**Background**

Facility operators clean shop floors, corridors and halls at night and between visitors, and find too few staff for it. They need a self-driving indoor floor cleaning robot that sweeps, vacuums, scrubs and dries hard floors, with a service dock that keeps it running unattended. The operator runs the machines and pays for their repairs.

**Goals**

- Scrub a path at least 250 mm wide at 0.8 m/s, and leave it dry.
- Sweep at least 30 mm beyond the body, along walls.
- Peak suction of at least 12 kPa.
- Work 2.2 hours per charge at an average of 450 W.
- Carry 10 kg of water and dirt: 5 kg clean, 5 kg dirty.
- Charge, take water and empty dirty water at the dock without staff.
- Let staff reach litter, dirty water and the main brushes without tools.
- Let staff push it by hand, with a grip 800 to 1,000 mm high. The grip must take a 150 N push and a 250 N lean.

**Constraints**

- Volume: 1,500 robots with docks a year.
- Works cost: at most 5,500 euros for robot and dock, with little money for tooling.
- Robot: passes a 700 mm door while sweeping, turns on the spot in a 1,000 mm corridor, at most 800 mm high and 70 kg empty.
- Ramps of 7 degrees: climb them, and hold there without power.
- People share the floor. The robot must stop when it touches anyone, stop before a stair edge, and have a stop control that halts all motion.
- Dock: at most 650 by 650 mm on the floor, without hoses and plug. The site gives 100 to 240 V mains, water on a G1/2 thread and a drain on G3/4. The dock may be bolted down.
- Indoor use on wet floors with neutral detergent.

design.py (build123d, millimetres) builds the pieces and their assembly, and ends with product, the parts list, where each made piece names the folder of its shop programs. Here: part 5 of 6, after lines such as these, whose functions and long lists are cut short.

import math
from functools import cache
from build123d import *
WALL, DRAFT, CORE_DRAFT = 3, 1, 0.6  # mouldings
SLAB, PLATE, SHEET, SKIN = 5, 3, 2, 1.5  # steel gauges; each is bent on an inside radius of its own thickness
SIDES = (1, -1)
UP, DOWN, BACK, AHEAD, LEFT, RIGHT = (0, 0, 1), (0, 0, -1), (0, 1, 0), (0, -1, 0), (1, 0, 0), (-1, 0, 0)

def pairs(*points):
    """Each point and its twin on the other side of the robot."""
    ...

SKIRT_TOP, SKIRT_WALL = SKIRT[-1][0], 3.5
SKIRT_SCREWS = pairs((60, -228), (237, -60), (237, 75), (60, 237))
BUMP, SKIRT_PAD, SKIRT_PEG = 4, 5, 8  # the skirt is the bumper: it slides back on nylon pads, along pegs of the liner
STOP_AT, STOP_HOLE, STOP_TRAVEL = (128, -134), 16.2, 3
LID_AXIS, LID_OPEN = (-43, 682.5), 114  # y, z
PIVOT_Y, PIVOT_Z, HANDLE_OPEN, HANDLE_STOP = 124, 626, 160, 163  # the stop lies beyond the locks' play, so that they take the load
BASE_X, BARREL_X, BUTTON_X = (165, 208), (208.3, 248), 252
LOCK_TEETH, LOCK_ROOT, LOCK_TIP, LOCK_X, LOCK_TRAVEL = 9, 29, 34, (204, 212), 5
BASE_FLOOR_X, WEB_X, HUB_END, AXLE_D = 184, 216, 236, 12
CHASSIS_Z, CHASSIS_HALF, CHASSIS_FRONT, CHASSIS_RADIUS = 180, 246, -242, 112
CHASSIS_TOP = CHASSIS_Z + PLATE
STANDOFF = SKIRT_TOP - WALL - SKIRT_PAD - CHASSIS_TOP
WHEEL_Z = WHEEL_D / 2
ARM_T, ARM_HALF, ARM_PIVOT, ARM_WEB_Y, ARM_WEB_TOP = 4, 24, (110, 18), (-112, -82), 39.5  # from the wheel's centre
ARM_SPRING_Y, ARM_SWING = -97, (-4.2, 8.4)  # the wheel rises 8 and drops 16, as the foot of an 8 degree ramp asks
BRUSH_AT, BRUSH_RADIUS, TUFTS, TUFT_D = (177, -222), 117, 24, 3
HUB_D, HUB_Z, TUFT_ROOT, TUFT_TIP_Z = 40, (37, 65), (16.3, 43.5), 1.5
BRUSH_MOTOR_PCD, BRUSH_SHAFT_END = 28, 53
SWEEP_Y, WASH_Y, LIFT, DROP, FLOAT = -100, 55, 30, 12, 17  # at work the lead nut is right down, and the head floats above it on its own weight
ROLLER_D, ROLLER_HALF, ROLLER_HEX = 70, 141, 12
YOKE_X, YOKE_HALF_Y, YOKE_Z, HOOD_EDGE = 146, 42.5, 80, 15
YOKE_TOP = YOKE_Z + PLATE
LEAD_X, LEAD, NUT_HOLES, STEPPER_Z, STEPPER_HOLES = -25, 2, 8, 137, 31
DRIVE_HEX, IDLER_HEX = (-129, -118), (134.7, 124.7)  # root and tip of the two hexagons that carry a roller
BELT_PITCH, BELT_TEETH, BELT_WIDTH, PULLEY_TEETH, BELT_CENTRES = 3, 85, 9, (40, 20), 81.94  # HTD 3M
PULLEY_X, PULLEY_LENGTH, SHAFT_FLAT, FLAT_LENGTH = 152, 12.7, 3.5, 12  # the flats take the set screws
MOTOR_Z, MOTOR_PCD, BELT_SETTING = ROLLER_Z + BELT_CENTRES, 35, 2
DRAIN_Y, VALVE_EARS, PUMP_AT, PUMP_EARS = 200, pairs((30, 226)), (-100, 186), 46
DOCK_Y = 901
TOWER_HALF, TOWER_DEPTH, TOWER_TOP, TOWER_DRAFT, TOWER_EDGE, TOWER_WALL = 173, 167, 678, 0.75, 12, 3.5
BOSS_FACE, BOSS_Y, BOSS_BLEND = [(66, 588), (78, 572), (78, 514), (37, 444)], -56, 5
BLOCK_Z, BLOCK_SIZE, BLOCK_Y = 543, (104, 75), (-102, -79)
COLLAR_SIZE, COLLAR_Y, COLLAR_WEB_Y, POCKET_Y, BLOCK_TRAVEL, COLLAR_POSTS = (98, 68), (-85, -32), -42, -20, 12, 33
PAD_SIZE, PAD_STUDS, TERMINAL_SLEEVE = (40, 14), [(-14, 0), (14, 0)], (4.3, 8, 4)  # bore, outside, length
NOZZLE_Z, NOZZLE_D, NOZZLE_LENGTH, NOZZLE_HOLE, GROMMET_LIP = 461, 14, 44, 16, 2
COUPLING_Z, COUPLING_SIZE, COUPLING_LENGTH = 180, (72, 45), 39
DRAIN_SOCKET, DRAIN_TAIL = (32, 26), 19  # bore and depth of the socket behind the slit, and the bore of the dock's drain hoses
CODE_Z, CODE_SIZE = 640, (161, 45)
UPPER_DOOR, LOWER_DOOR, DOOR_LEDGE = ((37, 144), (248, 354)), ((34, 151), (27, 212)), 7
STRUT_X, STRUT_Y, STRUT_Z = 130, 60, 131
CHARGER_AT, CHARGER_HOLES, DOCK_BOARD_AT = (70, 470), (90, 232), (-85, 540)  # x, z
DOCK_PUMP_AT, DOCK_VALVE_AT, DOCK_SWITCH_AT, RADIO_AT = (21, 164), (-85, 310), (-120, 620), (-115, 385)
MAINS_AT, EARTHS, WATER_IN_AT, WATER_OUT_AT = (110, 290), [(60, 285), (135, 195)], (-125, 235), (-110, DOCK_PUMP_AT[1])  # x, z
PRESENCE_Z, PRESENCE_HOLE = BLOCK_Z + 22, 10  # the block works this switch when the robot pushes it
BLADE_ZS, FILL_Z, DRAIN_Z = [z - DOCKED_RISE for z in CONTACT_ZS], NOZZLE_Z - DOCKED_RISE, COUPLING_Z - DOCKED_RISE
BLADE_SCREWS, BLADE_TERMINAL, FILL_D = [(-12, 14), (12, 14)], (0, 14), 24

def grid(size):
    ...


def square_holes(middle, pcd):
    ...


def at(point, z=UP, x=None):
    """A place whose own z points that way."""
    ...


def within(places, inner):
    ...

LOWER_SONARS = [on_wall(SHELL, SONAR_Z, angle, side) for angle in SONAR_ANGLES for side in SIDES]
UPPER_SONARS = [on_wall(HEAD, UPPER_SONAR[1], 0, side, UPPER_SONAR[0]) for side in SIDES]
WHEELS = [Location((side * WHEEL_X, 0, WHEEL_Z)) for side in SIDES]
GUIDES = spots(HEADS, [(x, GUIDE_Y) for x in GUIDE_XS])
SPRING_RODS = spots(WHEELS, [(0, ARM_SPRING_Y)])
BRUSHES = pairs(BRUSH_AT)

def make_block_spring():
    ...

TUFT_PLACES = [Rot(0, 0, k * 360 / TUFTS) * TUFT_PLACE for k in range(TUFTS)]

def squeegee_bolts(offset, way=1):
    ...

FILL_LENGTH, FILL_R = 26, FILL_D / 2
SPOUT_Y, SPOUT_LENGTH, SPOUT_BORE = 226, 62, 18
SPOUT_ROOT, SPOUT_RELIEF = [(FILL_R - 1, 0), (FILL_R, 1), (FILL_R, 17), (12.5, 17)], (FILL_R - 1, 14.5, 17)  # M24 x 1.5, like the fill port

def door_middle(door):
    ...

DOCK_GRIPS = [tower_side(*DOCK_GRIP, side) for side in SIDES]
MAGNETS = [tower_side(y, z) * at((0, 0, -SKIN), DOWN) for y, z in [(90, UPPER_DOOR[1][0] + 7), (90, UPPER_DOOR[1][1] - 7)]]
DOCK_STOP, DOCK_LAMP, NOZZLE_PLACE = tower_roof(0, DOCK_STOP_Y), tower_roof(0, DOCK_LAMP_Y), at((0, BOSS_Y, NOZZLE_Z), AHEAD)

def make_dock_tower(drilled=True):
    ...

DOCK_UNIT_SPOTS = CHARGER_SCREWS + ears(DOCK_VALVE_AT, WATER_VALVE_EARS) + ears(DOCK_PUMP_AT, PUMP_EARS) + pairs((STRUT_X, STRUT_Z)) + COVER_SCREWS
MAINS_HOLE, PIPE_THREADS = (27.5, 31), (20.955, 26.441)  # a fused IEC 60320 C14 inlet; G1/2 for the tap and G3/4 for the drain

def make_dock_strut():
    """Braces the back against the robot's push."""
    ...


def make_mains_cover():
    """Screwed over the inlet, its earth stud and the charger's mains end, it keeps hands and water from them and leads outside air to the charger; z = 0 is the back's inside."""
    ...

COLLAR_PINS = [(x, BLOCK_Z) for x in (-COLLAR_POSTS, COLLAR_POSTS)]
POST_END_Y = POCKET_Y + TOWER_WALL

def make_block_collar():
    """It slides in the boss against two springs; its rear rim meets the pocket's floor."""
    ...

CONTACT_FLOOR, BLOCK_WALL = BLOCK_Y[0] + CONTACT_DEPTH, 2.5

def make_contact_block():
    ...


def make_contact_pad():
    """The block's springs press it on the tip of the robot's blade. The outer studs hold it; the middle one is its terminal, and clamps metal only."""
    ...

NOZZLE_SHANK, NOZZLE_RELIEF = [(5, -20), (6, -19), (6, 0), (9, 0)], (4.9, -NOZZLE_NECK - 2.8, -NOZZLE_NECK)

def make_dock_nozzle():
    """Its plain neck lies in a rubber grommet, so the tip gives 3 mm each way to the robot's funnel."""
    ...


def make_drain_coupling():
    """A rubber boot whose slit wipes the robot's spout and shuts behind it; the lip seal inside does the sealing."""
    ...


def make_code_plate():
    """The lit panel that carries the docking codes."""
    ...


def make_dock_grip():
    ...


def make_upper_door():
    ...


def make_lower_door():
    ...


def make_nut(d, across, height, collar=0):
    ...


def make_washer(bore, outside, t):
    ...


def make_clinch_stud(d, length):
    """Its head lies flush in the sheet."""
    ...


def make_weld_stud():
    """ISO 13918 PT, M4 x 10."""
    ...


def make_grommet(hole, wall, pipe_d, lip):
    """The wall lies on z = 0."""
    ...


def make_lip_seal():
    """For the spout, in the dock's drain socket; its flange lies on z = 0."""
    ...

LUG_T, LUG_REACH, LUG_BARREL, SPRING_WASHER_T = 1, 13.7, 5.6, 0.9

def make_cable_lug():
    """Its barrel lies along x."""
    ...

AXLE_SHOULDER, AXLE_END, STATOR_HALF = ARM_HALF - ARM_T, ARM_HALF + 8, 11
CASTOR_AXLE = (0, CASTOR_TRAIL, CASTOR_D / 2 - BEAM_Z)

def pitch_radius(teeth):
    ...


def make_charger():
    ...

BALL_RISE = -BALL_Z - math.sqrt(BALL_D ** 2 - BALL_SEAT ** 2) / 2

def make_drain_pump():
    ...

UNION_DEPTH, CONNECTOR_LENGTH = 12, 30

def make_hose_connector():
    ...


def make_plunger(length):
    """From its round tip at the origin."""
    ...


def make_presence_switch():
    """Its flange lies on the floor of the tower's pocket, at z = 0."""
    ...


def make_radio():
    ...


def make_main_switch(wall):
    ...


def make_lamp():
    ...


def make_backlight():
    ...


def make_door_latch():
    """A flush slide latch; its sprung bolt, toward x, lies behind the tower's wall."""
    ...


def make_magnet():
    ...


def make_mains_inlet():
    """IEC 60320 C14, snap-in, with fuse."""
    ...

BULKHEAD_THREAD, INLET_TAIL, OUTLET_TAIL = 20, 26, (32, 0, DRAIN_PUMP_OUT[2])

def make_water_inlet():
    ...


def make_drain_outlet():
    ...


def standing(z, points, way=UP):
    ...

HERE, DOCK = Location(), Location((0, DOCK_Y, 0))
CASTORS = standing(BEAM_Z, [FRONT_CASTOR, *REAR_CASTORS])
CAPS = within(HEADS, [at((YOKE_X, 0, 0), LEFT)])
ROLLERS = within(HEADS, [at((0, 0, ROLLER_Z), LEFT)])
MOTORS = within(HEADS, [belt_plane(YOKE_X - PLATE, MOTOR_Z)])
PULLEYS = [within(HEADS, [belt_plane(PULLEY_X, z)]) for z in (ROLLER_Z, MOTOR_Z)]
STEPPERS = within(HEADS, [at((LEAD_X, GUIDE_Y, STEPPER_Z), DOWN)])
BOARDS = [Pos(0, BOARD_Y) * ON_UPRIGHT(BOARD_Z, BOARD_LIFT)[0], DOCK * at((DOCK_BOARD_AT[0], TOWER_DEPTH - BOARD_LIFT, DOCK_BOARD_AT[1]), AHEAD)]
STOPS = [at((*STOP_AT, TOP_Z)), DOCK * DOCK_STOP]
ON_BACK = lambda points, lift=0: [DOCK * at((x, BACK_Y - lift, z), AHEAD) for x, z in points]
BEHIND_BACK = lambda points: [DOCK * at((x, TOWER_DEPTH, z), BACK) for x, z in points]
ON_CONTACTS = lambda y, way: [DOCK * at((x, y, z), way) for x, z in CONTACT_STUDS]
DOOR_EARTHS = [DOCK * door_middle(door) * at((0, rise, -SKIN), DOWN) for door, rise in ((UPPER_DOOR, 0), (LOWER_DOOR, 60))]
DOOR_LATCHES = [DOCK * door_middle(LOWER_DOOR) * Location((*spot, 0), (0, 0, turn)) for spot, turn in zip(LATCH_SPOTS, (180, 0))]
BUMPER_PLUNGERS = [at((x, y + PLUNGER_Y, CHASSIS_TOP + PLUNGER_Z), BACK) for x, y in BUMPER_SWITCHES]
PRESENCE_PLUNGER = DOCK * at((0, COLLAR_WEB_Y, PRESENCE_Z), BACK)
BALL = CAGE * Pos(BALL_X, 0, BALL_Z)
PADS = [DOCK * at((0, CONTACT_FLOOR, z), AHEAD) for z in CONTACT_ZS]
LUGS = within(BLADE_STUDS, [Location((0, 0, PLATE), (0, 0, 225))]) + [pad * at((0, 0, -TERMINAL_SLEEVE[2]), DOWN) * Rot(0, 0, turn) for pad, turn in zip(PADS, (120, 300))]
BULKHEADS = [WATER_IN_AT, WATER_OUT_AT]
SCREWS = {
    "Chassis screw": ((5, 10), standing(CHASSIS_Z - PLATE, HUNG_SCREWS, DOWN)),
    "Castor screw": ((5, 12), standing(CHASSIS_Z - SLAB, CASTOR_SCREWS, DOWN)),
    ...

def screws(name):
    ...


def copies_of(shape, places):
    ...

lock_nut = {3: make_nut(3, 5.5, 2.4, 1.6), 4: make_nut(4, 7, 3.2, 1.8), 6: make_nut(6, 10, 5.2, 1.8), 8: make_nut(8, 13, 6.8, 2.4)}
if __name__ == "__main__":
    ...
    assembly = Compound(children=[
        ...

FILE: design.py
        *copies_of(make_dock_strut(), within([DOCK], standing(0, pairs((STRUT_X, 0))))),  # Dock strut
        DOCK * make_dock_tower(),  # Dock tower-1
        ON_BACK([CHARGER_AT])[0] * Rot(0, 0, 90) * make_charger(),  # Charger-1
        ON_BACK([DOCK_PUMP_AT])[0] * make_drain_pump(),  # Drain pump-1
        *copies_of(lock_nut[4], ON_BACK(DOCK_UNIT_SPOTS, PLATE)),  # Dock unit nut
        *copies_of(make_weld_stud(), DOOR_EARTHS),  # Earth stud
        *copies_of(make_washer(4.3, 8, 1.5), ON_BACK(EARTHS) + within(DOOR_EARTHS, [Pos(0, 0, 1)])),  # Earth washer
        *copies_of(lock_nut[4], ON_BACK(EARTHS, 1.5) + within(DOOR_EARTHS, [Pos(0, 0, 2.5)])),  # Earth nut
        BEHIND_BACK([MAINS_AT])[0] * make_mains_inlet(),  # Mains inlet-1
        ON_BACK([(0, 0)])[0] * make_mains_cover(),  # Mains cover-1
        BEHIND_BACK([DOCK_SWITCH_AT])[0] * make_main_switch(SKIN),  # Dock switch-1
        ON_BACK([RADIO_AT])[0] * make_radio(),  # Dock radio-1
        DOCK * at((0, POCKET_Y, PRESENCE_Z), AHEAD) * make_presence_switch(),  # Presence switch-1
        PRESENCE_PLUNGER * make_plunger(28),  # Presence plunger-1
        ON_BACK(BULKHEADS)[0] * make_water_inlet(),  # Water inlet-1
        BEHIND_BACK(BULKHEADS)[0] * make_nut(PIPE_THREADS[0], 27, 6),  # Inlet nut-1
        ON_BACK(BULKHEADS)[1] * make_drain_outlet(),  # Drain outlet-1
        BEHIND_BACK(BULKHEADS)[1] * make_nut(PIPE_THREADS[1], 32, 6),  # Outlet nut-1
        DOCK * make_block_collar(),  # Block collar-1
        DOCK * make_contact_block(),  # Contact block-1
        *copies_of(make_contact_pad(), PADS),  # Contact pad
        *copies_of(make_clinch_stud(4, 12), ON_CONTACTS(CONTACT_FLOOR - SHEET, BACK)),  # Pad stud
        *copies_of(lock_nut[4], ON_CONTACTS(CONTACT_FLOOR + BLOCK_WALL, BACK)),  # Pad nut
        *copies_of(make_clinch_stud(4, 15), within(PADS, [at((0, 0, SHEET), DOWN)])),  # Pad terminal
        *copies_of(make_washer(*TERMINAL_SLEEVE), within(PADS, [at((0, 0, 0), DOWN)])),  # Terminal sleeve
        *copies_of(make_cable_lug(), LUGS),  # Cable lug
        *copies_of(make_washer(4.1, 7.6, SPRING_WASHER_T), within(LUGS, [Pos(0, 0, LUG_T)])),  # Terminal washer
        *copies_of(lock_nut[4], within(LUGS, [Pos(0, 0, LUG_T + SPRING_WASHER_T)])),  # Terminal nut
        *copies_of(make_block_spring(), [DOCK * at((x, COLLAR_WEB_Y, z), BACK) for x, z in COLLAR_PINS]),  # Block spring
        *copies_of(make_washer(4.5, 16, 1), [DOCK * at((x, POST_END_Y, z), BACK) for x, z in COLLAR_PINS]),  # Collar washer
        DOCK * NOZZLE_PLACE * Pos(0, 0, -TOWER_WALL) * make_grommet(NOZZLE_HOLE, TOWER_WALL, 12, 1),  # Nozzle grommet-1
        DOCK * NOZZLE_PLACE * Pos(0, 0, GROMMET_LIP) * make_dock_nozzle(),  # Dock nozzle-1
        DOCK * at((0, BOSS_Y + TOWER_WALL + GROMMET_LIP, NOZZLE_Z), BACK) * make_hose_connector(),  # Nozzle connector-1
        DOCK * make_drain_coupling(),  # Drain coupling-1
        DOCK * at((0, -DRAIN_SOCKET[1], COUPLING_Z), AHEAD) * make_lip_seal(),  # Spout seal-1
        DOCK * at((0, SKIN, CODE_Z), AHEAD) * make_code_plate(),  # Code plate-1
        DOCK * at((0, TOWER_WALL, CODE_Z), AHEAD) * make_backlight(),  # Backlight-1
        DOCK * DOCK_LAMP * make_lamp(),  # Dock lamp-1
        *copies_of(make_dock_grip(), within([DOCK], DOCK_GRIPS)),  # Dock grip
        DOCK * door_middle(UPPER_DOOR) * make_upper_door(),  # Upper door-1
        *copies_of(make_magnet(), within([DOCK], MAGNETS)),  # Door magnet
        DOCK * door_middle(LOWER_DOOR) * make_lower_door(),  # Lower door-1
        *copies_of(make_door_latch(), DOOR_LATCHES),  # Door latch
        *screws("Chassis screw"),  # Chassis screw
        *screws("Castor screw"),  # Castor screw
        *screws("Lidar screw"),  # Lidar screw
        *screws("Rod screw"),  # Rod screw
        *screws("Stop screw"),  # Stop screw
        *screws("Brush motor screw"),  # Brush motor screw
        *screws("Brush screw"),  # Brush screw
        *screws("Stepper screw"),  # Stepper screw
        *screws("Throat screw"),  # Throat screw
        *screws("Hood screw"),  # Hood screw
        *screws("Housing screw"),  # Housing screw
        *screws("Bush screw"),  # Bush screw
        *screws("Motor foot screw"),  # Motor foot screw
        *screws("Motor screw"),  # Motor screw
        *screws("Guard screw"),  # Guard screw
        *screws("Squeegee bolt"),  # Squeegee bolt
        *screws("Carrier screw"),  # Carrier screw
        *screws("Squeegee screw"),  # Squeegee screw
        *screws("Unit screw"),  # Unit screw
        *screws("Battery screw"),  # Battery screw
        *screws("Upright screw"),  # Upright screw
        *screws("Shelf screw"),  # Shelf screw
        *screws("Converter screw"),  # Converter screw
        *screws("Board screw"),  # Board screw
        *screws("Skirt screw"),  # Skirt screw
        *screws("Ceiling screw"),  # Ceiling screw
        *screws("Lower grip screw"),  # Lower grip screw
        *screws("Upper grip screw"),  # Upper grip screw
        *screws("Bracket screw"),  # Bracket screw
        *screws("Blade screw"),  # Blade screw
        *screws("Waist screw"),  # Waist screw
        *screws("Side screw"),  # Side screw
        *screws("Handle screw"),  # Handle screw
        *screws("Top screw"),  # Top screw
        *screws("Hinge screw"),  # Hinge screw
        *screws("Stay screw"),  # Stay screw
        *screws("Rim screw"),  # Rim screw
        *screws("Dock foot screw"),  # Dock foot screw
        *screws("Strut screw"),  # Strut screw
        *screws("Dock unit screw"),  # Dock unit screw
        *screws("Collar screw"),  # Collar screw
        *screws("Tower screw"),  # Tower screw
    ])

    def named(name, *numbers):
        return [f"{name}-{n}" for n in numbers]

    def share(name, each, k=0):
        """The k-th run of so many copies."""
        return named(name, *range(k * each + 1, (k + 1) * each + 1))

    def joined(names, other, how):
        return [[name, other, how] for name in names]

    def put(names, way=UP, travel=60):
        return {"put": [names] if isinstance(names, str) else names, "from": [round(v, 4) for v in Vector(way)], "travel": travel}

    def along(names, *moves):
        return {"put": [names] if isinstance(names, str) else names, "path": [[round(v, 2) for v in Vector(move)] for move in moves]}

    def axis_of(place):
        return Plane(place).z_dir

    def driven(name, k=0, of=1, travel=None, only=None):
        """Steps that drive the k-th of so many equal shares of a set of screws, or only some of them, each along its own axis."""
        (d, length), places = SCREWS[name]
        each, ways = len(places) // of, {}
        for n in only or range(k * each, (k + 1) * each):
            ways.setdefault(tuple(round(v, 4) for v in axis_of(places[n])), []).append(f"{name}-{n + 1}")
        return [put(names, way, travel or length + 2) for way, names in ways.items()]

    def aside(name, steps, way=UP, travel=150):
        """Builds a group on the bench, then fits it."""
        return [{"group": name, "steps": [{"put": steps[0]}] + steps[1:]}, put("@" + name, way, travel)]

    def made(material, finish, *names):
        return {name: {"folder": name.lower().replace(" ", "_"), "material": material, "finish": finish} for name in names}

    def unit(bought, material, finish, grams, threads=(), **more):
        return {"bought": bought, "material": material, "finish": finish, "grams": grams, **({"threads": list(threads)} if threads else {}), **more}

    def stainless(size, *names):
        return {name: {"bought": size, "material": STAINLESS, "finish": STAINLESS} for name in names}

    PITCH = {3: 0.5, 4: 0.7, 5: 0.8, 6: 1, 10: 1.5, 12: 1.75, 16: 1, 24: 1.5, **dict.fromkeys(PIPE_THREADS, 1.814)}

    def thread(d, z0, z1, points=((0, 0),), male=False):
        return [{"male": male, "d": d, "pitch": PITCH[d], "from": [x, y, z0], "to": [x, y, z1]} for x, y in points]

    def pulley(teeth, grams):
        screw = {"male": False, "d": 4, "pitch": PITCH[4], "from": [4, 0, PULLEY_LENGTH / 2], "to": [pitch_radius(teeth) - 0.38, 0, PULLEY_LENGTH / 2]}
        return unit(f"hubless toothed pulley, 3 mm round teeth, {teeth} teeth, 12.7 wide, bore 8, tapped M4", "aluminium 6061", "aluminium", grams, [screw])

    WHITE, BLACK, FRAME, STAINLESS = "#ecebea plastic", "#161616 plastic", "#1c1c1c paint", "stainless steel"
    HUB_MOTOR = "brushless hub motor 6.5 inch, 24 V, 150 W, 6 N m, with Hall sensors, 1024-line encoder and spring-applied brake 6 N m, 8 W"
    CASTOR = "stainless swivel castor 50 x 18, stem M10 x 15, 40 kg"
    BRUSH_MOTOR = "side brush gear motor, planetary, 36 across, 24 V, 200 rpm, 0.9 N m, flatted shaft tapped M4"
    LIFT_MOTOR = "lead screw stepper motor 17 x 40, Tr8 x 2, 100 long, closed loop"
    SWEEP_MOTOR = "brushless motor 42 mm, 24 V, 70 W, 3000 rpm, 0.22 N m, with Hall sensors"
    WASH_MOTOR = "brushless planetary gear motor 42 mm, 24 V, 100 W, 3:1, 1000 rpm, 0.85 N m, with Hall sensors"
    STOP = "emergency stop button 16 mm, 26 mm head, twist release, 2 NC"
    HINGE = "concealed torque hinge 0.6 N m with knurled press-in studs"
    BUMPER_SWITCH = "sealed plunger switch with return spring, 8 N, 5 mm stroke, 2 NC"
    PRESENCE_SWITCH = "snap-in door switch with sprung plunger, 2 N, 15 mm stroke, 10 mm hole"
    SHUT_OFF = "ball float shut-off with screened cage, for 32 mm pipe"
    pieces = {
        **made("PP", WHITE, "Skirt"),
        **made("ABS", WHITE, "Corner grip", "Block collar"),
        **made("ABS V0", WHITE, "Dock tower"),
        **made("ABS V0", BLACK, "Mains cover"),
        **made("ABS V0", "#77777a plastic", "Contact block"),
        **made("PC-ABS", WHITE, "Front shell", "Rear shell", "Upper rear shell", "Screen panel", "Lid"),
        **made("ABS", BLACK, "Slot liner", "Waist ring", "Camera bezel", "Belt guard", "Duct sleeve", "Squeegee body", "Suction throat", "Wet riser", "Standpipe", "Exhaust pipe", "Drain stub"),
        **made("PC", "#0a0a0a plastic", "Band"),
        **made("PC", "#6cc4ff plastic", "Light ring"),
        **made("ABS", "#a9a9ad plastic", "Top rim"),
        **made("ABS", "#77777a plastic", "Dock tray", "Dock grip"),
        **made("PA6-GF30", WHITE, "Pivot bezel"),
        **made("aluminium A380", "#ecebea paint", "Pivot base", "Pivot housing"),
        **made("mild steel S235", "zinc steel", "Pivot lock", "Grip plate"),
        **made("PA6-GF30", BLACK, "Bearing housing", "Roller cap", "Brush hub"),
        **made("acetal (POM)", "#e8961e plastic", "Pivot button"),
        **made("acetal (POM)", BLACK, "Fill port", "Drain spout", "Dock nozzle"),
        **made("ABS", "#55585c plastic", "Dust bin"),
        **made("PP", "#55585c plastic", "Bin lid"),
        **made("HDPE", "#bcd4e6 plastic", "Clean tank"),
        **made("HDPE", "#6b6e72 plastic", "Waste tank"),
        **made("rubber EPDM", "black rubber", "Tank cap", "Drain coupling", "Floor lip"),
        **made("rubber NR", "#a8322c plastic", "Front blade", "Rear blade"),
        **made("acrylic", "#fbfaf4 plastic", "Code plate"),
        **made("mild steel S235", FRAME, "Chassis", "Front beam", "Castor bracket", "Arm hanger", "Wheel arm", "Lift cradle", "Left handle bracket", "Right handle bracket", "Dock strut"),
        **made("steel DC01", FRAME, "Ceiling"),
        **made("galvanised steel DX51D", "zinc steel", "Upright", "Tank shelf", "Upper deck"),
        **made("steel DC01", "#ecebea paint", "Dock back", "Upper door", "Lower door"),
        **made("stainless steel 304", STAINLESS, "Sweep yoke", "Wash yoke", "Sweep hood", "Wash hood", "Lip strap", "Motor bracket", "Dry stub", "Wet stub", "Dry elbow", "Spray bar", "Front strap", "Rear strap", "Squeegee carrier"),
        **made("stainless steel 303", STAINLESS, "Arm pin", "Spring rod", "Guide rod", "Roller shaft", "Idler stub", "Pivot axle"),
        **made("aluminium 6063-T6", "aluminium", "Handle", "Dry riser"),
        **made("aluminium 6061-T6", "aluminium", "Post"),
        **made("stainless steel 304", STAINLESS, "Arm spring", "Lock spring", "Block spring"),
        **made("copper", "nickel", "Charge blade", "Contact pad"),
        **made("FR4", "green", "Control board"),
        **{name: {"bought": f"ISO7380 M{d}x{length}" if d == int(d) else f"TAPPING {d}x{length}", "finish": STAINLESS} for name, ((d, length), places) in SCREWS.items()},
        **stainless("ISO4032 M10", "Castor nut"), **stainless("ISO4035 M12", "Axle nut"),  # both set with thread locker
        **stainless("ISO10511 M3", "Lip nut"), **stainless("ISO7040 M6", "Rod nut"), **stainless("ISO7040 M8", "Pivot nut"),
        **stainless("ISO10511 M4", "Squeegee nut", "Driver nut", "Computer nut", "Fan nut", "Sleeve nut", "Blade nut", "Dock unit nut", "Earth nut", "Pad nut", "Terminal nut"),
        **stainless("CLINCH M4", "Deck nut", "Shelf nut"), **stainless("CLINCH M5", "Upright nut", "Chassis clinch nut"), **stainless("STANDOFF M3x10", "Board standoff"),
        **stainless("STUD M4x12", "Driver stud", "Computer stud", "Fan stud", "Sleeve stud", "Pad stud", "Blade terminal"), **stainless("STUD M4x15", "Pad terminal"), **stainless("STUD M3x10", "Lip stud"),
        **stainless("DIN6799 8", "Pin clip"), **stainless("ISO4026 M4x4", "Set screw"), **stainless("ISO2338 5x10", "Dowel"),
        "Duct seal": {"bought": "ORING 32x2.5"}, "Fill seal": {"bought": "ORING 14x3"}, "Door magnet": {"bought": "MAGNET 8x1"},
        "Bearing outer ring": {"bought": "BEARING 608"}, "Bearing inner ring": {"bought": "BEARING 608"},  # the sealed stainless kind, S608-2RS
        "Shaft clip": unit("shaft circlip DIN 471 8 x 0.8, groove 7.6 x 0.9", STAINLESS, STAINLESS, 0.23, flexible=True),
        "Earth stud": unit("weld stud M4 x 10, ISO 13918 PT, steel 4.8, copper plated", "mild steel S235", "copper plated steel", 0.9, thread(4, 2, 10, male=True)),
        "Earth washer": unit("serrated lock washer DIN 6798 A, 4.3 x 8", STAINLESS, STAINLESS, 0.2),
        "Stay eyelet": unit("crimped eyelet 3.2 x 7 for 1.5 mm cord", "brass", "nickel", 0.2),
        "Stop washer": unit("large washer ISO 7093, 6.4 x 18 x 1.6", STAINLESS, STAINLESS, 2.8),
        "Collar washer": unit("large washer 4.5 x 16 x 1", STAINLESS, STAINLESS, 1.5),
        "Float pin": unit("shoulder screw 4 x 20, M3", STAINLESS, STAINLESS, 3, thread(3, 0, -3.5, male=True)),
        "Thumb screw": unit("knurled thumb screw M4 x 8, low, head 16 x 3.5", STAINLESS, STAINLESS, 6, thread(4, 0, -8, male=True)),
        "Skirt pad": unit("nylon spacer 4.3 x 16 x 5", "PA66", WHITE, 1),
        "Terminal sleeve": unit("brass spacer 4.3 x 8 x 4", "brass", "brass", 1.2),
        "Cable lug": unit("crimped ring terminal M4, 4 to 6 mm2", "copper", "tin", 2),
        "Terminal washer": unit("spring lock washer DIN 127 B, 4.1 x 7.6", STAINLESS, STAINLESS, 0.2),
        "Skirt standoff": unit("hexagon standoff M4 x 35, male-female", "steel", "zinc steel", 11, thread(4, 0, -6, male=True) + thread(4, STANDOFF, STANDOFF - 8)),
        "Fill port nut": unit("panel nut M24 x 1.5", "PA6", BLACK, 2, thread(24, 0, 6)),
        "Cable bush": unit("snap-in cable bush, 28.6 mm hole, 26 bore", "PA66", BLACK, 1.5),
        "Deck bush": unit("snap-in cable bush, 20 mm hole", "PA66", BLACK, 0.8),
        "Tie mount": unit("screw-on cable tie mount 18 x 7 x 8", "PA66", BLACK, 1),
        "Slot grommet": unit("oblong edge grommet for a slot of 20 x 66", "rubber EPDM", "black rubber", 2),
        "Arm bush": unit("flanged polymer bush 10 x 12 x 6", "acetal (POM)", "#d9c77a plastic", 0.6),
        "Guide bush": unit("flanged polymer linear bearing 12 x 22 x 57", "aluminium with polymer liner", "aluminium", 52),
        "Castor head": unit(CASTOR, STAINLESS, STAINLESS, 37, thread(10, 0, 15, male=True)),
        "Castor fork": unit(CASTOR, STAINLESS, STAINLESS, 57),
        "Castor wheel": unit(CASTOR, "polyurethane", "grey", 32),
        "Hub motor stator": unit(HUB_MOTOR, "steel", "steel", 1500, thread(12, AXLE_SHOULDER, AXLE_END, male=True) + thread(12, -AXLE_SHOULDER, -AXLE_END, male=True)),
        "Hub motor brake": unit(HUB_MOTOR, "steel", "steel", 350),
        "Hub motor rotor": unit(HUB_MOTOR, "aluminium", "aluminium", 1150),
        "Tyre": unit(HUB_MOTOR, "polyurethane", "#8a8c8e plastic", 300),
        "Brush motor": unit(BRUSH_MOTOR, "steel", "zinc steel", 367, thread(3, 0, -7, square_holes((0, 0), BRUSH_MOTOR_PCD))),
        "Brush motor shaft": unit(BRUSH_MOTOR, "steel", "steel", 11, thread(4, 20, 10)),
        "Tuft": unit("bristle tuft, nylon 66, 3 x 110", "PA66", BLACK, 0.7, flexible=True),
        "Lift motor": unit(LIFT_MOTOR, "steel", "black paint", 290, thread(3, 0, -4.5, grid((STEPPER_HOLES, STEPPER_HOLES)))),
        "Lead screw": unit(LIFT_MOTOR, STAINLESS, "steel", 35),
        "Lead nut": unit(LIFT_MOTOR, "brass", "brass", 14, thread(3, 0, -3.5, [(0, side * NUT_HOLES) for side in SIDES])),
        "Sweep motor": unit(SWEEP_MOTOR, "steel", "black paint", 600, thread(3, 0, -7, square_holes((0, 0), MOTOR_PCD))),
        "Sweep motor shaft": unit(SWEEP_MOTOR, "steel", "steel", 15),
        "Wash motor": unit(WASH_MOTOR, "steel", "black paint", 1100, thread(3, 0, -7, square_holes((0, 0), MOTOR_PCD))),
        "Wash motor shaft": unit(WASH_MOTOR, "steel", "steel", 15),
        "Roller pulley": pulley(PULLEY_TEETH[0], 35), "Motor pulley": pulley(PULLEY_TEETH[1], 7),
        "Belt": unit(f"timing belt round-tooth 3 mm, 9 wide, endless, {BELT_PITCH * BELT_TEETH} long, {BELT_TEETH} teeth", "rubber", "black rubber", 5, flexible=True),
        "Sweep roller": unit("cylindrical brush 70 x 282, soft nylon, 12 mm hexagon sockets", "PP and nylon", "#b5352c plastic", 330),
        "Wash roller": unit("cylindrical scrubbing brush 70 x 282, polypropylene, 12 mm hexagon sockets", "PP", "#3f6fb5 plastic", 420),
        "Spray bar plug": unit("ribbed tube plug 6 mm", "PA6", BLACK, 0.3),
        "Riser plug": unit("ribbed tube plug 28 mm", "LDPE", BLACK, 3),
        "Filler plug": unit("rubber bung for a 60 mm hole", "rubber EPDM", "black rubber", 21),
        "Shut-off cage": unit(SHUT_OFF, "PP", "#d8d8d0 plastic", 30), "Shut-off ball": unit(SHUT_OFF, "PP", "#d8d8d0 plastic", 3),
        "Battery": unit("LiFePO4 battery pack 25.6 V, 40 Ah, with management board, thermistor, 50 A fuse, auxiliary output with 7.5 A fuse, switched charge port and CAN", "steel case", "#27457a paint", 10000),
        "Contactor": unit("contactor 24 V DC, 100 A, single pole", "PBT", BLACK, 260),
        "Lidar": unit("planar lidar 12 V, 3 W, 25 m, Ethernet", "PC", "#2b2b2e plastic", 170),
        "Wheel driver": unit("dual brushless servo driver 24 V, 2 x 15 A (30 A peak), two brake outputs, CAN", "aluminium", "black paint", 430),
        "Cleaning driver": unit("multi-axis motor driver 24 V, 40 A: four brushless, two brushed and two stepper outputs, CAN", "aluminium", "black paint", 480),
        "Converter": unit("DC-DC converter 24 V to 12 V, 8 A", "aluminium", "aluminium", 310),
        "Computer": unit("fanless navigation computer 12 V, 20 W, with inertial sensor, radio and speaker", "aluminium", "black paint", 620),
        "Suction fan": unit("brushless wet-rated suction fan 24 V, 200 W, 15 kPa, tangential outlet for 32 mm pipe", "PBT", "#3a3a3c plastic", 520),
        "Water pump": unit("diaphragm pump 24 V, 10 W, 1.5 l/min, with strainer", "PP", BLACK, 320),
        "Drain pump": unit("waste water pump 24 V, 40 W, 30 l/min, for 19 mm hose", "PP", BLACK, 850),
        "Water valve": unit("solenoid valve 24 V, 5 W, normally closed, with 3 l/min flow limiter, 6 mm hose", "PP", "#d8d8d0 plastic", 95),
        "Drain valve": unit("solenoid drain valve 24 V, 12 W, bore 19, normally closed, outlet M24 x 1.5 with gasket", "PP", BLACK, 290,
                            [{"male": False, "d": FILL_D, "pitch": PITCH[FILL_D], "from": [0, SPOUT_Y - DRAIN_Y + 16, DRAIN_Z - CHASSIS_TOP], "to": [0, SPOUT_Y - DRAIN_Y, DRAIN_Z - CHASSIS_TOP]}]),
        "Drain hose": unit("drain hose 25 x 32", "rubber EPDM", "black rubber", 115),
        "Hose clip": unit("worm-drive hose clip 25-40", STAINLESS, STAINLESS, 16),
        "Tank fitting": unit("push-in tank fitting with seal, 12 mm hole, 6 mm hose", "PP", "#d8d8d0 plastic", 2),
        "Overflow outlet": unit("snap-in hose outlet, 12 mm hole, 6 mm hose", "PP", "#d8d8d0 plastic", 2),
        "Fill elbow": unit("union elbow M24 x 1.5 with gasket and check valve, 6 mm hose", "PP", "#d8d8d0 plastic", 8, thread(FILL_D, -UNION_DEPTH, 0)),
        "Nozzle connector": unit("hose connector M12 female with gasket, 6 mm hose", "PP", "#d8d8d0 plastic", 4, thread(12, 0, 14)),
        "Level sensor": unit("optical level sensor 5 V with push-in seal, 12 mm hole", "PC", BLACK, 6),
        "Tank grommet": unit("pipe grommet 32 mm, 38 mm hole", "rubber EPDM", "black rubber", 6),
        "Nozzle grommet": unit("grommet 12 mm, 16 mm hole", "rubber EPDM", "black rubber", 1),
        "Spout seal": unit("lip seal for 25 mm pipe, 32 mm socket", "rubber EPDM", "black rubber", 3),
        "Bin gasket": unit("self-adhesive foam ring 26 x 46 x 5, closed-cell", "foam", "black rubber", 0.8),
        "Float switch": unit("float switch with push-in seal, 12 mm hole", "PP", "#d8d8d0 plastic", 8),
        "Filter": unit("filter pad 56 x 44 x 22, open-cell", "foam", "#3f6fb5 plastic", 3),
        "Tank pad": unit("self-adhesive foam strip 20 x 120 x 7", "foam", "black rubber", 1.6),
        "Dust bag": unit("fleece dust bag with 32 mm collar", "fleece fabric", "#f2efe6 plastic", 25),
        "Ultrasonic sensor": unit("ultrasonic sensor 5 V with rubber sleeve, 22 mm hole", "PBT", "#e2e1e0 plastic", 14),
        "Cliff sensor": unit("time-of-flight cliff sensor 5 V, snap-in, 14 mm hole", "PC", BLACK, 8),
        "Far cliff sensor": unit("time-of-flight sensor 5 V, 2 m, 100 readings a second, in a 45 degree snap-in holder", "PC", BLACK, 9),
        "Bumper switch": unit(BUMPER_SWITCH, "PBT", BLACK, 16), "Bumper plunger": unit(BUMPER_SWITCH, "acetal (POM)", WHITE, 1),
        "Presence switch": unit(PRESENCE_SWITCH, "PA66", BLACK, 3), "Presence plunger": unit(PRESENCE_SWITCH, "acetal (POM)", WHITE, 1),
        "Dock radio": unit("serial radio module 2.4 GHz, 5 V, with its aerial in a self-adhesive case", "ABS", BLACK, 12),
        "Slit sensor": unit("upward time-of-flight sensor bar 5 V", "PC", BLACK, 22),
        "Depth camera": unit("stereo depth camera, USB, 2 W", "aluminium", "#3c3c40 paint", 72),
        "Rear camera": unit("docking camera, USB, snap-in, 22 mm hole", "PC", BLACK, 15),
        "Screen": unit("7 inch touch screen 12 V, 4 W", "glass", "#050505 plastic", 210),
        "LED strip": unit("LED strip 24 V, 6 W, blue, self-adhesive", "silicone", "#6cc4ff plastic", 25),
        "Stop button body": unit(STOP, "PA6", "#b51f24 plastic", 10, thread(16, -0.5, -12, male=True)),
        "Stop button head": unit(STOP, "PA6", "#d9262c plastic", 6),
        "Stop button nut": unit("panel ring nut M16 x 1", "PA6", "grey plastic", 1.5, thread(16, 0, 4)),
        **{name: unit(f"latching push switch 19 mm, 24 V, 10 A, snap-in, for a {wall} mm panel", "PA6", "steel", 12) for name, wall in (("Main switch", WALL), ("Dock switch", SKIN))},
        "Hinge fixed leaf": unit(HINGE, STAINLESS, STAINLESS, 16), "Hinge moving leaf": unit(HINGE, STAINLESS, STAINLESS, 14),
        "Charger": unit("enclosed charger 100-240 V to 29.2 V, 20 A, with fan, thermal cut-out and auxiliary output 24 V, 3 A", "aluminium", "aluminium", 1500),
        "Mains inlet": unit("IEC C14 inlet 250 V, 10 A, fused, snap-in, with insulating boot", "PA6", BLACK, 14),
        "Water inlet": unit("bulkhead fitting G1/2 with hexagon and gasket, 6 mm hose", "brass", "brass", 75, thread(PIPE_THREADS[0], 0, -BULKHEAD_THREAD, male=True)),
        "Inlet nut": unit("back nut G1/2", "brass", "brass", 14, thread(PIPE_THREADS[0], 0, 6)),
        "Drain outlet": unit("bulkhead elbow G3/4 with hexagon and gasket, 19 mm hose", "PP", BLACK, 20, thread(PIPE_THREADS[1], 0, -BULKHEAD_THREAD, male=True)),
        "Outlet nut": unit("back nut G3/4", "PP", BLACK, 2, thread(PIPE_THREADS[1], 0, 6)),
        "Backlight": unit("LED backlight panel 24 V, 2 W, self-adhesive", "acrylic", WHITE, 40),
        "Dock lamp": unit("pilot lamp 8 mm, 24 V, green, snap-in", "PC", "#2fd67b plastic", 3),
        "Door latch": unit("flush slide latch, snap-in, 25 x 44 cut-out", "PC-ABS", "#c9c9c9 plastic", 9),
    }
    pieces["Tower screw"]["finish"] = "blackened steel"
    pieces["Post"]["threads"] = thread(5, -2, -10, male=True)
    pieces["Fill port"]["threads"] = thread(FILL_D, -2.5, -FILL_LENGTH, male=True)
    pieces["Drain spout"]["threads"] = thread(FILL_D, SPOUT_RELIEF[1], 0, male=True)
    pieces["Dock nozzle"]["threads"] = thread(12, NOZZLE_RELIEF[1], NOZZLE_SHANK[0][1], male=True)

    bodies, joints, joins, stops, couples, drives, springs, followers = {"frame": ["Chassis-1"]}, [], [], [], [], [], [], []

    def joint(name, kind, parent, copies, point, axis, **more):
        bodies[name] = copies
        joints.append({"name": name, "type": kind, "on": parent, "moves": name, "at": list(point), "axis": list(axis), **more})

    for k, name in enumerate(("front", "left", "right")):
        joint(f"{name} castor", "hinge", "frame", named("Castor fork", k + 1), CASTORS[k].position, UP)
        joint(f"{name} castor wheel", "hinge", f"{name} castor", named("Castor wheel", k + 1), CASTORS[k].position + Vector(CASTOR_AXLE), LEFT)

    joint("handle", "hinge", "frame", ["Handle-1", *[c for n in ("Pivot housing", "Pivot bezel", "Handle screw") for c in named(n, 1, 2)]], (0, PIVOT_Y, PIVOT_Z), RIGHT,
          range=[0, HANDLE_STOP], after={"left button": LOCK_TRAVEL, "right button": LOCK_TRAVEL}, holds_by=["Pivot lock-1", "Pivot housing-1"])
    joint("lid", "hinge", "frame", ["Lid-1", *named("Hinge moving leaf", 1, 2), *named("Stay eyelet", 3, 4), *named("Stay screw", 3, 4)], (0, *LID_AXIS), LEFT, range=[0, LID_OPEN], holds_by=["Hinge fixed leaf-1", "Hinge moving leaf-1"])
    stops += [{"joint": "lid", "at": 0, "between": ["Lid-1", "Top rim-1"]}, {"joint": "lid", "at": LID_OPEN, "between": ["Lid-1", "Screen panel-1"]},
              {"joint": "handle", "at": HANDLE_STOP, "between": ["Pivot housing-1", "Pivot base-1"]}]

    joint("bumper", "slide", "frame", ["Skirt-1"], (0, SKIRT_SCREWS[0][1], SKIRT_TOP), BACK, range=[0, BUMP])
    stops += [{"joint": "bumper", "at": end, "between": ["Skirt-1", "Slot liner-1"]} for end in (0, BUMP)]
    joint("shut-off", "slide", "frame", ["Shut-off ball-1"], BALL.position, UP, range=[0, BALL_RISE], holds_by="load")
    stops += [{"joint": "shut-off", "at": end, "between": ["Shut-off ball-1", "Shut-off cage-1"]} for end in (0, BALL_RISE)]

    for k, (name, side) in enumerate(zip(("left", "right"), SIDES)):
        n, centre, inward = k + 1, WHEELS[k].position, (-side, 0, 0)
        joint(f"{name} arm", "hinge", "frame", [f"Wheel arm-{n}", f"Hub motor stator-{n}", f"Hub motor brake-{n}", *share("Arm bush", 2, k), *share("Axle nut", 2, k)], centre + Vector(0, *ARM_PIVOT), LEFT, range=list(ARM_SWING))
        stops += [{"joint": f"{name} arm", "at": ARM_SWING[0], "between": [f"Wheel arm-{n}", f"Spring rod-{n}"]}, {"joint": f"{name} arm", "at": ARM_SWING[1], "between": [f"Wheel arm-{n}", f"Stop washer-{n}"]}]
        springs.append({"copy": f"Arm spring-{n}", "from": ["frame", [*SPRING_RODS[k], CHASSIS_Z]], "to": [f"{name} arm", [*SPRING_RODS[k], WHEEL_Z + ARM_WEB_TOP]]})
        joint(f"{name} wheel", "hinge", f"{name} arm", [f"Hub motor rotor-{n}", f"Tyre-{n}"], centre, LEFT)
        drives.append({"joint": f"{name} wheel", "by": [f"Hub motor stator-{n}", f"Hub motor rotor-{n}"], "rated": 6, "peak": 12, "speed": 556, "brake": True})
        joins += joined(share("Arm bush", 2, k), f"Wheel arm-{n}", "press") + [[f"Pin clip-{n}", f"Arm pin-{n}", "snap"]]
        joint(f"{name} brush", "hinge", "frame", [f"Brush hub-{n}", f"Brush motor shaft-{n}", f"Brush screw-{n}", *share("Tuft", TUFTS, k)], (*BRUSHES[k], HUB_Z[1]), (0, 0, -side))
        drives.append({"joint": f"{name} brush", "by": [f"Brush motor-{n}", f"Brush motor shaft-{n}"], "rated": 0.9, "peak": 2, "speed": 1200})
        joins += joined(share("Tuft", TUFTS, k), f"Brush hub-{n}", "glue")  # set in epoxy
        joint(f"{name} button", "slide", "handle", [f"Pivot button-{n}"], (side * BUTTON_X, PIVOT_Y, PIVOT_Z), inward, range=[0, LOCK_TRAVEL])
        joint(f"{name} lock", "slide", "frame", [f"Pivot lock-{n}"], (side * LOCK_X[0], PIVOT_Y, PIVOT_Z), inward, range=[0, LOCK_TRAVEL])
        followers.append({"joint": f"{name} lock", "between": [f"Pivot lock-{n}", f"Pivot button-{n}"], "toward": -1})
        springs.append({"copy": f"Lock spring-{n}", "from": ["frame", [side * BASE_FLOOR_X, PIVOT_Y, PIVOT_Z]], "to": [f"{name} lock", [side * LOCK_X[0], PIVOT_Y, PIVOT_Z]]})
        stops += [{"joint": f"{name} button", "at": 0, "between": [f"Pivot button-{n}", f"Pivot bezel-{n}"]}, {"joint": f"{name} button", "at": LOCK_TRAVEL, "between": [f"Pivot button-{n}", f"Pivot axle-{n}"]}]
        joins += [[f"Pivot bezel-{n}", f"Pivot housing-{n}", "glue"], [f"Hinge moving leaf-{n}", "Lid-1", "press"]]
        joint(f"{name} bumper switch", "slide", "frame", [f"Bumper plunger-{n}"], BUMPER_PLUNGERS[k].position, BACK, range=[0, BUMP + 1])
        followers.append({"joint": f"{name} bumper switch", "between": [f"Bumper plunger-{n}", "Skirt-1"], "toward": -1})

    SQUEEGEE = ["Squeegee body-1", "Front blade-1", "Rear blade-1", "Front strap-1", "Rear strap-1", "Wet stub-1", *named("Squeegee carrier", 1, 2),
                *share("Squeegee bolt", 6), *share("Squeegee nut", 6), *share("Squeegee screw", 4), *share("Carrier screw", 4)]
    THROAT = ["Suction throat-1", "Dry stub-1", *share("Throat screw", 4)]
    HEAD_SHARES = {"Floor lip": 1, "Lip strap": 1, "Motor bracket": 1, "Belt": 1, "Belt guard": 1, "Guide bush": 2, "Bearing housing": 1, "Roller cap": 1, "Thumb screw": 1, "Bearing outer ring": 3,
                   "Hood screw": 4, "Lip stud": 4, "Lip nut": 4, "Housing screw": 2, "Bush screw": 4, "Motor foot screw": 2, "Motor screw": 4, "Guard screw": 2}

    for k, (name, own, rated, speed) in enumerate((("sweep", THROAT, 0.42, 9000), ("wash", ["Spray bar-1", "Spray bar plug-1", *SQUEEGEE], 1.6, 3000))):
        n, title, lift, head = k + 1, name.title(), f"{name} lift", f"{name} float"
        joint(lift, "slide", "frame", [f"Lead nut-{n}", *share("Float pin", 2, k)], (*tuple(STEPPERS[k].position)[:2], YOKE_Z), UP, range=[-DROP, LIFT])
        joint(head, "slide", lift, [f"{title} yoke-1", f"{title} hood-1", f"{title} motor-1", *own, *[c for piece, each in HEAD_SHARES.items() for c in share(piece, each, k)]], (*GUIDES[2 * k], YOKE_TOP), UP, range=[0, FLOAT], holds_by="load")
        stops += [{"joint": lift, "at": -DROP, "between": [f"{title} yoke-1", f"Stop washer-{3 + 2 * k}"]}, {"joint": lift, "at": LIFT, "between": [f"Guide bush-{1 + 2 * k}", f"Guide rod-{1 + 2 * k}"]},
                  {"joint": head, "at": 0, "between": [f"{title} yoke-1", f"Lead nut-{n}"]}, {"joint": head, "at": FLOAT, "between": [f"{title} yoke-1", f"Float pin-{1 + 2 * k}"]}]
        joint(f"{name} screw", "hinge", "frame", [f"Lead screw-{n}"], STEPPERS[k].position, DOWN)
        couples.append({"follows": f"{name} screw", "drive": lift, "ratio": 360 / LEAD, "between": [f"Lead screw-{n}", f"Lead nut-{n}"], "unit": True})
        drives.append({"joint": lift, "by": [f"Lift motor-{n}", f"Lead screw-{n}"], "rated": 200, "peak": 300, "speed": 10})
        inner, outer = [share(f"Bearing {ring} ring", 3, k) for ring in ("inner", "outer")]
        joint(f"{name} roller", "hinge", head, [f"{title} roller-1", f"Roller shaft-{n}", f"Idler stub-{n}", f"Shaft clip-{n}", f"Roller pulley-{n}", f"Set screw-{n}", *inner], ROLLERS[k].position, LEFT)
        joint(f"{name} motor", "hinge", head, [f"{title} motor shaft-1", f"Motor pulley-{n}", f"Set screw-{n + 2}"], MOTORS[k].position, LEFT)
        couples.append({"follows": f"{name} motor", "drive": f"{name} roller", "between": [f"Motor pulley-{n}", f"Roller pulley-{n}"], "belt": f"Belt-{n}"})
        drives.append({"joint": f"{name} roller", "by": [f"{title} motor-1", f"{title} motor shaft-1"], "rated": rated, "peak": 2 * rated, "speed": speed})
        joins += [*joined(inner[:2], f"Roller shaft-{n}", "press"), *joined(outer[:2], f"Bearing housing-{n}", "press"), [outer[2], f"Roller cap-{n}", "press"],
                  [f"Shaft clip-{n}", f"Idler stub-{n}", "snap"], *joined(share("Lip stud", 4, k), f"{title} hood-1", "press")]

    # The dock stands on the floor behind the robot, where the site's anchors hold it; its slide is the distance that the robot drives from it
    DOCK_COPIES = ["Dock tray-1", "Dock back-1", "Dock tower-1", "Charger-1", "Drain pump-1", "Water valve-2", "Mains inlet-1", "Water inlet-1", "Drain outlet-1", "Dock nozzle-1", "Nozzle connector-1",
                   "Drain coupling-1", "Code plate-1", "Backlight-1", "Dock lamp-1", "Upper door-1", "Lower door-1", "Control board-2", "Stop button body-2", "Stop button nut-2",
                   "Mains cover-1", "Dock switch-1", "Dock radio-1", "Presence switch-1", "Inlet nut-1", "Outlet nut-1", "Nozzle grommet-1", "Spout seal-1",
                   *share("Board standoff", 4, 1), *share("Board screw", 4, 1), *share("Dock unit nut", len(DOCK_UNIT_SPOTS)), *share("Earth washer", 4), *share("Earth nut", 4),
                   *[c for piece in ("Dock strut", "Dock grip", "Door magnet", "Door latch", "Earth stud", "Block spring") for c in named(piece, 1, 2)],
                   *[c for piece in ("Dock foot screw", "Strut screw", "Dock unit screw", "Tower screw") for c in share(piece, len(SCREWS[piece][1]))]]
    RUN = 700
    joint("dock", "slide", "frame", DOCK_COPIES, (0, DOCK_Y, 0), BACK, range=[0, RUN], loose=True)
    joint("contact block", "slide", "dock", ["Block collar-1", "Contact block-1", *share("Pad stud", 4), *share("Pad nut", 4), *[c for piece in ("Cable lug", "Terminal washer", "Terminal nut") for c in named(piece, 3, 4)],
                                             *[c for piece in ("Contact pad", "Pad terminal", "Terminal sleeve", "Collar screw", "Collar washer") for c in named(piece, 1, 2)]],
          (0, DOCK_Y + COLLAR_WEB_Y, BLOCK_Z), BACK, range=[0, BLOCK_TRAVEL])
    stops += [{"joint": "contact block", "at": 0, "between": ["Collar washer-1", "Dock tower-1"]}, {"joint": "contact block", "at": BLOCK_TRAVEL, "between": ["Block collar-1", "Dock tower-1"]}]
    springs += [{"copy": f"Block spring-{k + 1}", "from": ["dock", [x, DOCK_Y + POCKET_Y, z]], "to": ["contact block", [x, DOCK_Y + COLLAR_WEB_Y, z]]} for k, (x, z) in enumerate(COLLAR_PINS)]
    joint("presence switch", "slide", "dock", ["Presence plunger-1"], PRESENCE_PLUNGER.position, BACK, range=[0, BLOCK_TRAVEL + 3])
    followers.append({"joint": "presence switch", "between": ["Presence plunger-1", "Block collar-1"], "toward": -1})
    for n, (name, parent) in enumerate((("stop button", "frame"), ("dock stop button", "dock")), 1):
        joint(name, "slide", parent, [f"Stop button head-{n}"], STOPS[n - 1].position, -axis_of(STOPS[n - 1]), range=[0, STOP_TRAVEL], holds_by=[f"Stop button body-{n}", f"Stop button head-{n}"])

    joins += [
        *joined(named("Cliff sensor", 1, 2), "Front beam-1", "snap"), *joined(named("Cliff sensor", 3, 4) + share("Cable bush", 3) + share("Slot grommet", 2) + ["Overflow outlet-1"], "Chassis-1", "snap"),
        *joined(share("Chassis clinch nut", 32) + share("Dowel", 6), "Chassis-1", "press"), *joined(share("Far cliff sensor", 2), "Ceiling-1", "snap"),
        *joined(share("Shelf nut", 4), "Tank shelf-1", "press"), *joined(share("Computer stud", 2), "Ceiling-1", "press"),
        *joined(share("Deck nut", 10) + share("Fan stud", 6) + share("Sleeve stud", 2), "Upper deck-1", "press"), *joined(share("Deck bush", 3), "Upper deck-1", "snap"),
        *[[f"Tank pad-{n}", base, "glue"] for n, base in enumerate(["Upright-1", "Upright-2"] + [f"{piece}-1" for piece in ("Tank shelf", "Upper deck", "Top rim") for _ in SIDES], 1)],
        *[join for k in (0, 1) for join in joined(share("Upright nut", 3, k) + share("Driver stud", 4, k) + share("Board standoff", 4, 2 * k), f"Upright-{k + 1}", "press")],
        ["Spray bar-1", "Wash yoke-1", "weld"],  # TIG
        ["Spray bar plug-1", "Spray bar-1", "press"], ["Wet stub-1", "Squeegee body-1", "glue"], ["Dry stub-1", "Suction throat-1", "glue"],
        ["Dry riser-1", "Duct sleeve-1", "glue"], ["Wet riser-1", "Duct sleeve-2", "glue"], ["Dry elbow-1", "Duct sleeve-3", "glue"], ["Riser plug-1", "Wet riser-1", "press"],
        *[[f"Exhaust pipe-{n}", f"Suction fan-{n}", "glue"] for n in (1, 2)], ["Shut-off cage-1", "Standpipe-1", "press"],
        ["Drain hose-1", "Drain valve-1", "press"], ["Drain hose-1", "Drain stub-1", "press"], *joined(share("Hose clip", 2), "Drain hose-1", "clamp"),
        *joined(share("Tank fitting", 3) + share("Level sensor", 2), "Clean tank-1", "snap"), ["Filler plug-1", "Clean tank-1", "press"], *joined(share("Tank grommet", 3), "Waste tank-1", "snap"),
        *[[f"Tank grommet-{k + 1}", pipe_name, "press"] for k, pipe_name in enumerate(("Wet riser-1", "Standpipe-1", "Drain stub-1"))],
        ["Float switch-1", "Waste tank-1", "snap"], ["Tank cap-1", "Waste tank-1", "press"],
        ["Dust bin-1", "Upper deck-1", "rests"], ["Bin gasket-1", "Dust bin-1", "glue"], ["Dust bag-1", "Dust bin-1", "press"], ["Bin lid-1", "Dust bin-1", "rests"], ["Filter-1", "Dust bin-1", "rests"],
        *joined(share("Ultrasonic sensor", 4), "Front shell-1", "snap"), *joined([*named("Ultrasonic sensor", 5, 6), "Rear camera-1", "Main switch-1"], "Upper rear shell-1", "snap"),
        ["Slit sensor-1", "Front shell-1", "glue"], ["Camera bezel-1", "Band-1", "glue"], ["Depth camera-1", "Camera bezel-1", "glue"],  # sensor, camera and screen are on foam tape
        ["Screen-1", "Screen panel-1", "glue"], ["LED strip-1", "Top rim-1", "glue"],
        *[[f"Blade terminal-{n}", f"Charge blade-{n}", "press"] for n in (1, 2)],
        *joined(["Mains inlet-1", "Dock switch-1"], "Dock back-1", "snap"), ["Dock radio-1", "Dock back-1", "glue"], ["Contact block-1", "Block collar-1", "glue"],
        *joined(["Presence switch-1", "Nozzle grommet-1"], "Dock tower-1", "snap"), ["Spout seal-1", "Dock tower-1", "press"], ["Nozzle grommet-1", "Dock nozzle-1", "press"],
        *joined(share("Board standoff", 4, 1), "Dock back-1", "press"), *[join for k in (0, 1) for join in joined([*share("Pad stud", 2, k), f"Pad terminal-{k + 1}"], f"Contact pad-{k + 1}", "press")],
        ["Earth stud-1", "Upper door-1", "weld"], ["Earth stud-2", "Lower door-1", "weld"],
        *joined(["Code plate-1", "Backlight-1", *named("Door magnet", 1, 2), *named("Dock grip", 1, 2)], "Dock tower-1", "glue"), ["Dock lamp-1", "Dock tower-1", "snap"], ["Drain coupling-1", "Dock tower-1", "press"],
        *joined(named("Door magnet", 1, 2), "Upper door-1", "magnet"), *joined(named("Door latch", 1, 2), "Lower door-1", "snap"),
        *joined(named("Door latch", 1, 2), "Dock tower-1", "snap"),  # by their sprung bolts, which a finger slides back
    ]

    def castor_steps(k):
        return [put([f"Castor {part}-{k}" for part in ("head", "fork", "wheel")], DOWN, 30), put(f"Castor nut-{k}", UP, 20)]

    def wheel_steps(k):
        n, out = k + 1, (SIDES[k], 0, 0)
        return [*aside(f"wheel {n}", [[f"Wheel arm-{n}"], *[put(name, (side, 0, 0), 10) for name, side in zip(share("Arm bush", 2, k), SIDES)],
                                      put([f"Hub motor stator-{n}", f"Hub motor brake-{n}", f"Hub motor rotor-{n}", f"Tyre-{n}"], DOWN, 130), *[put(name, (side, 0, 0), 12) for name, side in zip(share("Axle nut", 2, k), SIDES)]], DOWN, 170),
                put(f"Arm pin-{n}", out, 75), put(f"Pin clip-{n}", AHEAD, 14), put(f"Stop washer-{n}", DOWN, 15), put(f"Rod nut-{n}", DOWN, 15)]

    def brush_steps(k):
        tufts = [put(name, axis_of(place), 10) for name, place in zip(share("Tuft", TUFTS, k), TUFT_PLACES)]
        return aside(f"side brush {k + 1}", [[f"Brush hub-{k + 1}"], *tufts], DOWN, 70)

    def bearing(m, way):
        return put([f"Bearing outer ring-{m}", f"Bearing inner ring-{m}"], way, 20)

    def head_steps(k, title, *own):
        n, belt_side, inner_side = k + 1, axis_of(MOTORS[k]), (0, SIDES[k], 0)
        return aside(f"{title.lower()} head", [
            [f"{title} yoke-1"], *hood_steps(k, title), *driven("Hood screw", k, 2), *own, put(f"Floor lip-{n}", inner_side, 10), put(f"Lip strap-{n}", inner_side, 10), put(share("Lip nut", 4, k), inner_side, 10),
            *aside(f"roller drive {n}", [[f"Bearing housing-{n}"], bearing(3 * k + 1, -belt_side), bearing(3 * k + 2, -belt_side), put(f"Roller shaft-{n}", -belt_side, 40)], belt_side, 35), *driven("Housing screw", k, 2),
            put(share("Guide bush", 2, k)), *driven("Bush screw", k, 2), put(f"Lead nut-{n}", DOWN, 20), put(share("Float pin", 2, k), UP, 10), put(f"Motor bracket-{n}"), *driven("Motor foot screw", k, 2),
            along([f"{title} motor-1", f"{title} motor shaft-1"], -belt_side * 3, (0, 0, 6), -belt_side * 20, (0, 0, 50)), *driven("Motor screw", k, 2),
            put([f"Roller pulley-{n}", f"Motor pulley-{n}"], belt_side, 30), put(named("Set screw", n, n + 2), Plane(PULLEYS[0][k]).x_dir, 20),
            {"put": [f"Belt-{n}"], "in_place": "wound"},  # it is walked over the flanges with the motor slid down
            put(f"Belt guard-{n}", belt_side, 35), *driven("Guard screw", k, 2)], DOWN, 200)

    def roller_steps(k, title):
        """As the operator fits a roller: up into the hood, along on to its drive, then the cap and its thumb screw."""
        n, out = k + 1, axis_of(CAPS[k])
        return [along(f"{title} roller-1", out * (ROLLER_HALF + DRIVE_HEX[1] + 0.5), Vector(DOWN) * 80),
                {"group": f"cap {n}", "steps": [{"put": [f"Roller cap-{n}"]}, *aside(f"idler {n}", [[f"Idler stub-{n}"], bearing(3 * k + 3, out), put(f"Shaft clip-{n}", out, 10)], -out, 20)]},
                along(f"@cap {n}", out * 17, Vector(DOWN) * 80), put(f"Thumb screw-{n}", out, 10)]

    def terminal_steps(n):
        return [put(f"{piece}-{n}", axis_of(LUGS[n - 1]), 12) for piece in ("Cable lug", "Terminal washer", "Terminal nut")]

    def hood_steps(k, title):
        return aside(f"{title.lower()} hood", [[f"{title} hood-1"], put(share("Lip stud", 4, k), (0, -SIDES[k], 0), 12)], DOWN, 80)

    def pivot_steps(k):
        n, out = k + 1, (SIDES[k], 0, 0)
        return [*[put(f"{piece}-{n}", out, 60) for piece in ("Pivot base", "Lock spring", "Pivot lock", "Pivot housing")], put(f"Pivot axle-{n}", out, 100),
                put(f"Pivot nut-{n}", (-SIDES[k], 0, 0), 15), put(f"Pivot button-{n}", out, 45), put(f"Pivot bezel-{n}", out, 15)]

    def stop_steps(k):
        way = axis_of(STOPS[k])
        return [put([f"Stop button body-{k + 1}", f"Stop button head-{k + 1}"], way, 35), put(f"Stop button nut-{k + 1}", -way, 32)]

    def sonar_steps(*numbers):
        return [put(f"Ultrasonic sensor-{n}", axis_of((LOWER_SONARS + UPPER_SONARS)[n - 1]), 25) for n in numbers]

    def board_steps(k):
        return [put(f"Control board-{k + 1}", axis_of(BOARDS[k]), 30), *driven("Board screw", k, 2)]

    def upright_steps(k):
        pressed = share("Driver stud", 4, k) + share("Board standoff", 4, 2 * k)
        return aside(f"upright {k + 1}", [[f"Upright-{k + 1}"], put(share("Upright nut", 3, k), DOWN, 10), put(pressed, (-SIDES[k], 0, 0), 15)], UP, 60)

    def door_steps(n, name):
        way = axis_of(DOOR_EARTHS[n - 1])
        return aside(name.lower(), [[f"{name}-1"], *[put(copy, way, 12) for copy in (f"Earth stud-{n}", f"Earth washer-{n + 2}", f"Earth nut-{n + 2}")]], -way, 20)

    squeegee = aside("squeegee", [["Squeegee body-1"], put("Wet stub-1", UP, 30), put("Front blade-1", AHEAD, 20), put("Front strap-1", AHEAD, 20), put("Rear blade-1", BACK, 20), put("Rear strap-1", BACK, 20),
                                  *driven("Squeegee bolt"), *[put(f"Squeegee nut-{k + 1}", axis_of(place), 12) for k, place in enumerate(squeegee_bolts(0, -1))],
                                  put(named("Squeegee carrier", 1, 2), UP, 20), *driven("Squeegee screw")], BACK, 70)
    door_way = axis_of(door_middle(LOWER_DOOR))
    order = [
        {"put": ["Chassis-1"]}, put(share("Chassis clinch nut", 10), DOWN, 10), put(named("Chassis clinch nut", *range(11, 33)) + share("Dowel", 6), UP, 10), put("Lidar-1", DOWN, 80), *driven("Lidar screw"),
        *aside("front beam", [["Front beam-1"], *castor_steps(1), *[put([f"Brush motor-{n}", f"Brush motor shaft-{n}"], UP, 30) for n in (1, 2)], *driven("Brush motor screw"), put(named("Cliff sensor", 1, 2), UP, 12)], DOWN),
        *driven("Chassis screw", 0, 3),
        *[step for k in (0, 1) for step in (*aside(f"rear castor {k + 1}", [[f"Castor bracket-{k + 1}"], *castor_steps(k + 2)], DOWN), *driven("Castor screw", k, 2))],
        *[step for k in range(4) for step in (put(f"Arm hanger-{k + 1}", DOWN), *driven("Chassis screw", 3 + k, 9))],
        *aside("lifts", [["Lift cradle-1"], *[put([f"Lift motor-{n}", f"Lead screw-{n}"], UP, 110) for n in (1, 2)], *driven("Stepper screw")], DOWN), *driven("Chassis screw", only=range(14, 18)),
        put(share("Guide rod", 4) + named("Spring rod", 1, 2), DOWN), *driven("Rod screw"), put(named("Arm spring", 1, 2), DOWN, 100),
        *wheel_steps(0), *wheel_steps(1),
        *head_steps(0, "Sweep", put("Suction throat-1", UP, 10), *driven("Throat screw"), put("Dry stub-1", UP, 20)),
        *head_steps(1, "Wash", put("Spray bar-1", RIGHT, 310), put("Spray bar plug-1", LEFT, 12), *squeegee, *driven("Carrier screw")),
        put(named("Stop washer", 3, 4, 5, 6), DOWN, 20), *driven("Stop screw"),
        put(named("Cliff sensor", 3, 4) + share("Cable bush", 3) + share("Slot grommet", 2) + ["Overflow outlet-1"], UP, 12), put(named("Duct seal", 1, 2), UP, 30), put(named("Duct sleeve", 1, 2), UP, 30),
        put(["Contactor-1", "Water pump-1", "Water valve-1", "Drain valve-1"], UP, 90), *[put([f"Bumper switch-{n}", f"Bumper plunger-{n}"], UP, 20) for n in (1, 2)], *driven("Unit screw"),
        put("Battery-1"), *driven("Battery screw"), *upright_steps(0), *upright_steps(1), *driven("Upright screw"),
        *aside("tank shelf", [["Tank shelf-1"], put(share("Shelf nut", 2), RIGHT, 10), put(share("Shelf nut", 2, 1), LEFT, 10), put("Tank pad-3", BACK, 10), put("Tank pad-4", AHEAD, 10)], UP, 180), *driven("Shelf screw"),
        put("Tank pad-1", RIGHT, 10), put("Tank pad-2", LEFT, 10),
        put("Cleaning driver-1", LEFT), put(["Wheel driver-1", "Converter-1"], RIGHT), put(share("Driver nut", 4), LEFT, 12), put(share("Driver nut", 4, 1), RIGHT, 12),
        *driven("Converter screw"), *board_steps(0),
        *aside("clean tank", [["Clean tank-1"], put(share("Tank fitting", 3), BACK, 12), put(share("Level sensor", 2), AHEAD, 16), put("Filler plug-1", UP, 12)], UP, 160),
        put(share("Skirt standoff", len(SKIRT_SCREWS)), UP, 10), put(share("Skirt pad", len(SKIRT_SCREWS)), UP, 10), put("Skirt-1", UP, 460), put("Slot liner-1", UP, 280), *driven("Skirt screw"), put("Drain spout-1", BACK, 35),
